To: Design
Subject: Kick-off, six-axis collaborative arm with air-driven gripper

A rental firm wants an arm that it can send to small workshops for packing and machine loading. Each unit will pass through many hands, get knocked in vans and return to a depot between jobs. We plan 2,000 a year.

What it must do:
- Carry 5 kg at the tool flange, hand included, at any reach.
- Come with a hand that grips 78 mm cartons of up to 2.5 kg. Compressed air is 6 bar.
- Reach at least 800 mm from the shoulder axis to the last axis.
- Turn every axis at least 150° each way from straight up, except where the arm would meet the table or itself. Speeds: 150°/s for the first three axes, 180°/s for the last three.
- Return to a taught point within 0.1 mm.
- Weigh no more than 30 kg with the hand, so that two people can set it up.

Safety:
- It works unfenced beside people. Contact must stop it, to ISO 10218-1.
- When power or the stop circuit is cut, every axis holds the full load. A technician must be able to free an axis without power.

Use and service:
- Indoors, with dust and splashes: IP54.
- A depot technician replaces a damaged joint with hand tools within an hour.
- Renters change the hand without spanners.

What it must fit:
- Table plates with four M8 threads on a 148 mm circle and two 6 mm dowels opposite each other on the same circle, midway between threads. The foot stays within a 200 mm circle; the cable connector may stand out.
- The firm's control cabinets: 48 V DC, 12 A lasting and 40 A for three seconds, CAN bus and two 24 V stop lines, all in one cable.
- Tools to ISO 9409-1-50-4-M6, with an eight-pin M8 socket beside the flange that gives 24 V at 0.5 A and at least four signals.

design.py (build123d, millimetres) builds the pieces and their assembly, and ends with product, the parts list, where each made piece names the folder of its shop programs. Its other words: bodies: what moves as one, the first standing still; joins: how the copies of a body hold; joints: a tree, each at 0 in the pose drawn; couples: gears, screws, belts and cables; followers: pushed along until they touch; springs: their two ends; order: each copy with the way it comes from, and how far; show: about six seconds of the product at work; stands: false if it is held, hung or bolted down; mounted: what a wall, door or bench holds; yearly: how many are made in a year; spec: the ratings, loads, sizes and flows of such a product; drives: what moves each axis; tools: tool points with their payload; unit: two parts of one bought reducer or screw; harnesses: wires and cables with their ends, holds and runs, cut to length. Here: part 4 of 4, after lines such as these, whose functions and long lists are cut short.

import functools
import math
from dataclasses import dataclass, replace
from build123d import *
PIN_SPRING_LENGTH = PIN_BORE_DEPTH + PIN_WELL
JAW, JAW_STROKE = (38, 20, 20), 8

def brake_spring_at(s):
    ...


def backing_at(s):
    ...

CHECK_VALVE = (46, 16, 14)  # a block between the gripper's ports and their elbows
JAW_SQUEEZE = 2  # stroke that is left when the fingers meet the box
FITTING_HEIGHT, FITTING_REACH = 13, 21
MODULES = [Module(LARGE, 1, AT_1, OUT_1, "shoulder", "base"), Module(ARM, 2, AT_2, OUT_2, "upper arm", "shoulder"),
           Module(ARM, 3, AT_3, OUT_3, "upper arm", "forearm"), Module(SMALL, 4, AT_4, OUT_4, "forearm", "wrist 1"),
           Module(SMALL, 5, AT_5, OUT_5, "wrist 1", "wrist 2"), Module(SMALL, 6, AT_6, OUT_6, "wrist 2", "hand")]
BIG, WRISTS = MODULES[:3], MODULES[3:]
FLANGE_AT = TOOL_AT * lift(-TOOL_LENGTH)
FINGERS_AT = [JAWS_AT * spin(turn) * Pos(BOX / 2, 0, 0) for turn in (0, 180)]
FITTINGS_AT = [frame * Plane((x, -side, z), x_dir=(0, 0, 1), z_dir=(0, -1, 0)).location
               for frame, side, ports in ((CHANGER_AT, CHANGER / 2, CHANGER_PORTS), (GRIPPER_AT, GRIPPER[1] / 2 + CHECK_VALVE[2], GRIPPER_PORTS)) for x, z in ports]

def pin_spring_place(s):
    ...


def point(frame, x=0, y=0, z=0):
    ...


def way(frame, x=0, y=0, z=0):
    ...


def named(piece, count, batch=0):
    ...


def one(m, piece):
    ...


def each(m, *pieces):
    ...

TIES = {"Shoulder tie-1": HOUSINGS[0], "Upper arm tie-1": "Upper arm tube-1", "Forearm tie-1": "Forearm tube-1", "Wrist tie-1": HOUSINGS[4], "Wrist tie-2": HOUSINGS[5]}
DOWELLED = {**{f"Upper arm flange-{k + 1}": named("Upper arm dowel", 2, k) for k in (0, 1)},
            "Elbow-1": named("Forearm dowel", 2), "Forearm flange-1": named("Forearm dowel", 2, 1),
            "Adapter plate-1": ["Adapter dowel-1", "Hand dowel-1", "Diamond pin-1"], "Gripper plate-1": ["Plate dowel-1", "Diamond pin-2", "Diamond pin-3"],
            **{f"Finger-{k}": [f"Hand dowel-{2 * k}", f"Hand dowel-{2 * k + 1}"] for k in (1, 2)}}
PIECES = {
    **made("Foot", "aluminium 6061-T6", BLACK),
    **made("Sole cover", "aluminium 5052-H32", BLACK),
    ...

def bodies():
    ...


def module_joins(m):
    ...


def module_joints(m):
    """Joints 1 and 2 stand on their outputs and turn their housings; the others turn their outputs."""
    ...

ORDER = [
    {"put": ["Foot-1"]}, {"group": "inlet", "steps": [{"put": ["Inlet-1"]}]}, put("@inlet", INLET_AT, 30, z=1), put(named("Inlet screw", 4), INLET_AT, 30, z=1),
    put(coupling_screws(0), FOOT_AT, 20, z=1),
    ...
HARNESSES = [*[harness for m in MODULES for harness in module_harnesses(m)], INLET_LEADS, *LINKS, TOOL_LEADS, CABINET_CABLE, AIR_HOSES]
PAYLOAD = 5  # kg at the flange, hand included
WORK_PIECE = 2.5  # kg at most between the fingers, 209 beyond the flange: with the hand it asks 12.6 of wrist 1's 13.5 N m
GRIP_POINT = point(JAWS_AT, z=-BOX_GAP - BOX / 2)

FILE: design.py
HAND_GRAMS = 1800  # adapter, changer, gripper, check valve, fingers and box; an estimate

product = {
    "name": "Six-axis collaborative arm, 5 kg, with pneumatic gripper",
    "yearly": 2000,
    "pieces": PIECES,
    "bodies": bodies(),
    "joins": [*[join for m in MODULES for join in module_joins(m)],
              *[[flange, "Upper arm tube-1", "glue"] for flange in named("Upper arm flange", 2)],
              *[[f"Collar-{k}", f"Collar O-ring-{k}", "press"] for k in (1, 2)], *[[f"Finger pad-{k}", f"Finger-{k}", "glue"] for k in (1, 2)],
              ["Forearm tube-1", "Elbow-1", "glue"], ["Forearm flange-1", "Forearm tube-1", "glue"], ["Small band-4", "Forearm flange-1", "press"],
              *[[dowel, piece, "press"] for piece, dowels in DOWELLED.items() for dowel in dowels], *[[tie, limb, "tie"] for tie, limb in TIES.items()]],
    "joints": [*[joint for m in MODULES for joint in module_joints(m)],
               *[{"name": f"finger {k + 1}", "type": "slide", "on": "hand", "moves": f"finger {k + 1}", "at": point(frame, z=JAW[2] / 2),
                  "axis": way(frame, x=1), "range": [-JAW_SQUEEZE, JAW_STROKE]} for k, frame in enumerate(FINGERS_AT)]],
    # Gear sets of 120 and 100 give 121 and 101 to 1 with the flexspline held and the circular spline as output.
    "couples": [{"follows": f"motor {m.number}", "drive": f"axis {m.number}", "ratio": m.size.ratio * (-1 if m.number < 3 else 1),
                 "between": each(m, "wave generator", "flexspline" if m.number < 3 else "circular spline"), "unit": True} for m in MODULES],
    "followers": [{"joint": f"pin {m.number}", "between": each(m, "Brake pin", "Solenoid plunger"), "toward": 1} for m in MODULES],
    "springs": [*[{"copy": one(m, "wave spring"), "from": [f"rotor {m.number}", point(m.at, z=backing_at(m.size))],
                   "to": [f"rotor {m.number}", point(m.at, z=brake_spring_at(m.size))]} for m in MODULES],
                *[{"copy": one(m, "Pin spring"), "from": [m.housing_link, point(m.at * pin_spring_place(m.size)[0])],
                   "to": [f"brake pin {m.number}", point(m.at * pin_spring_place(m.size)[0], z=PIN_SPRING_LENGTH)]} for m in MODULES]],
    "drives": [*[{"joint": f"axis {m.number}", "by": each(m, "stator", "rotor"), "rated": 133, "peak": 207, "speed": 150, "brake": True} for m in BIG],
               *[{"joint": f"axis {m.number}", "by": each(m, "stator", "rotor"), "rated": 13.5, "peak": 34, "speed": 180, "brake": True} for m in WRISTS],
               *[{"joint": f"brake {m.number}", "by": each(m, "Solenoid", "Solenoid plunger"), "rated": 1, "peak": 3, "speed": 150} for m in MODULES],
               *[{"joint": f"finger {k}", "by": ["Gripper-1", f"Gripper jaw-{k}"], "rated": 70, "peak": 70, "speed": 100} for k in (1, 2)]],
    "tools": [{"on": "Tool body-1", "at": point(FLANGE_AT), "payload_kg": PAYLOAD}],
    "harnesses": HARNESSES,
    "order": ORDER,
    "show": [{"move": {"axis 1": 40, "axis 2": -13, "axis 3": -13, "axis 4": -26, "axis 6": 40}, "seconds": 1.5},
             {"move": {"finger 1": JAW_STROKE, "finger 2": JAW_STROKE}, "seconds": 0.4},
             {"move": {"finger 1": 0, "finger 2": 0}, "seconds": 0.4},
             {"move": {"axis 1": -60, "axis 2": 15, "axis 3": 5, "axis 4": 0, "axis 5": 25, "axis 6": -25}, "seconds": 1.8},
             {"move": {f"axis {n}": 0 for n in range(1, 7)}, "seconds": 1.9}],
    "stands": False,
    "mounted": ["Foot-1", *named("Foot bolt", 4)],
    "spec": {"grams": 24000 + HAND_GRAMS, "volts": 48, "watts": 200, "ip": 54, "mates": [["Tool body-1", "PCD 50"], ["Foot-1", "PCD 148"]],
             "loads": [{"on": "Tool body-1", "newtons": 10 * PAYLOAD, "way": [0, 0, -1], "at": point(FLANGE_AT)},
                       {"on": "Gripper-1", "newtons": 10 * WORK_PIECE, "way": [0, 0, -1], "at": GRIP_POINT}],
             # From each hose's end into its port on the changer or the gripper
             "flows": [{"of": "air", "bar": 6, "in": point(frame, FITTING_REACH - 2, 0, FITTING_HEIGHT), "out": point(frame, z=-deep), "bore": 2}
                       for frame, deep in zip(FITTINGS_AT, (3, 3, CHECK_VALVE[2] + 3, CHECK_VALVE[2] + 3))]},
}
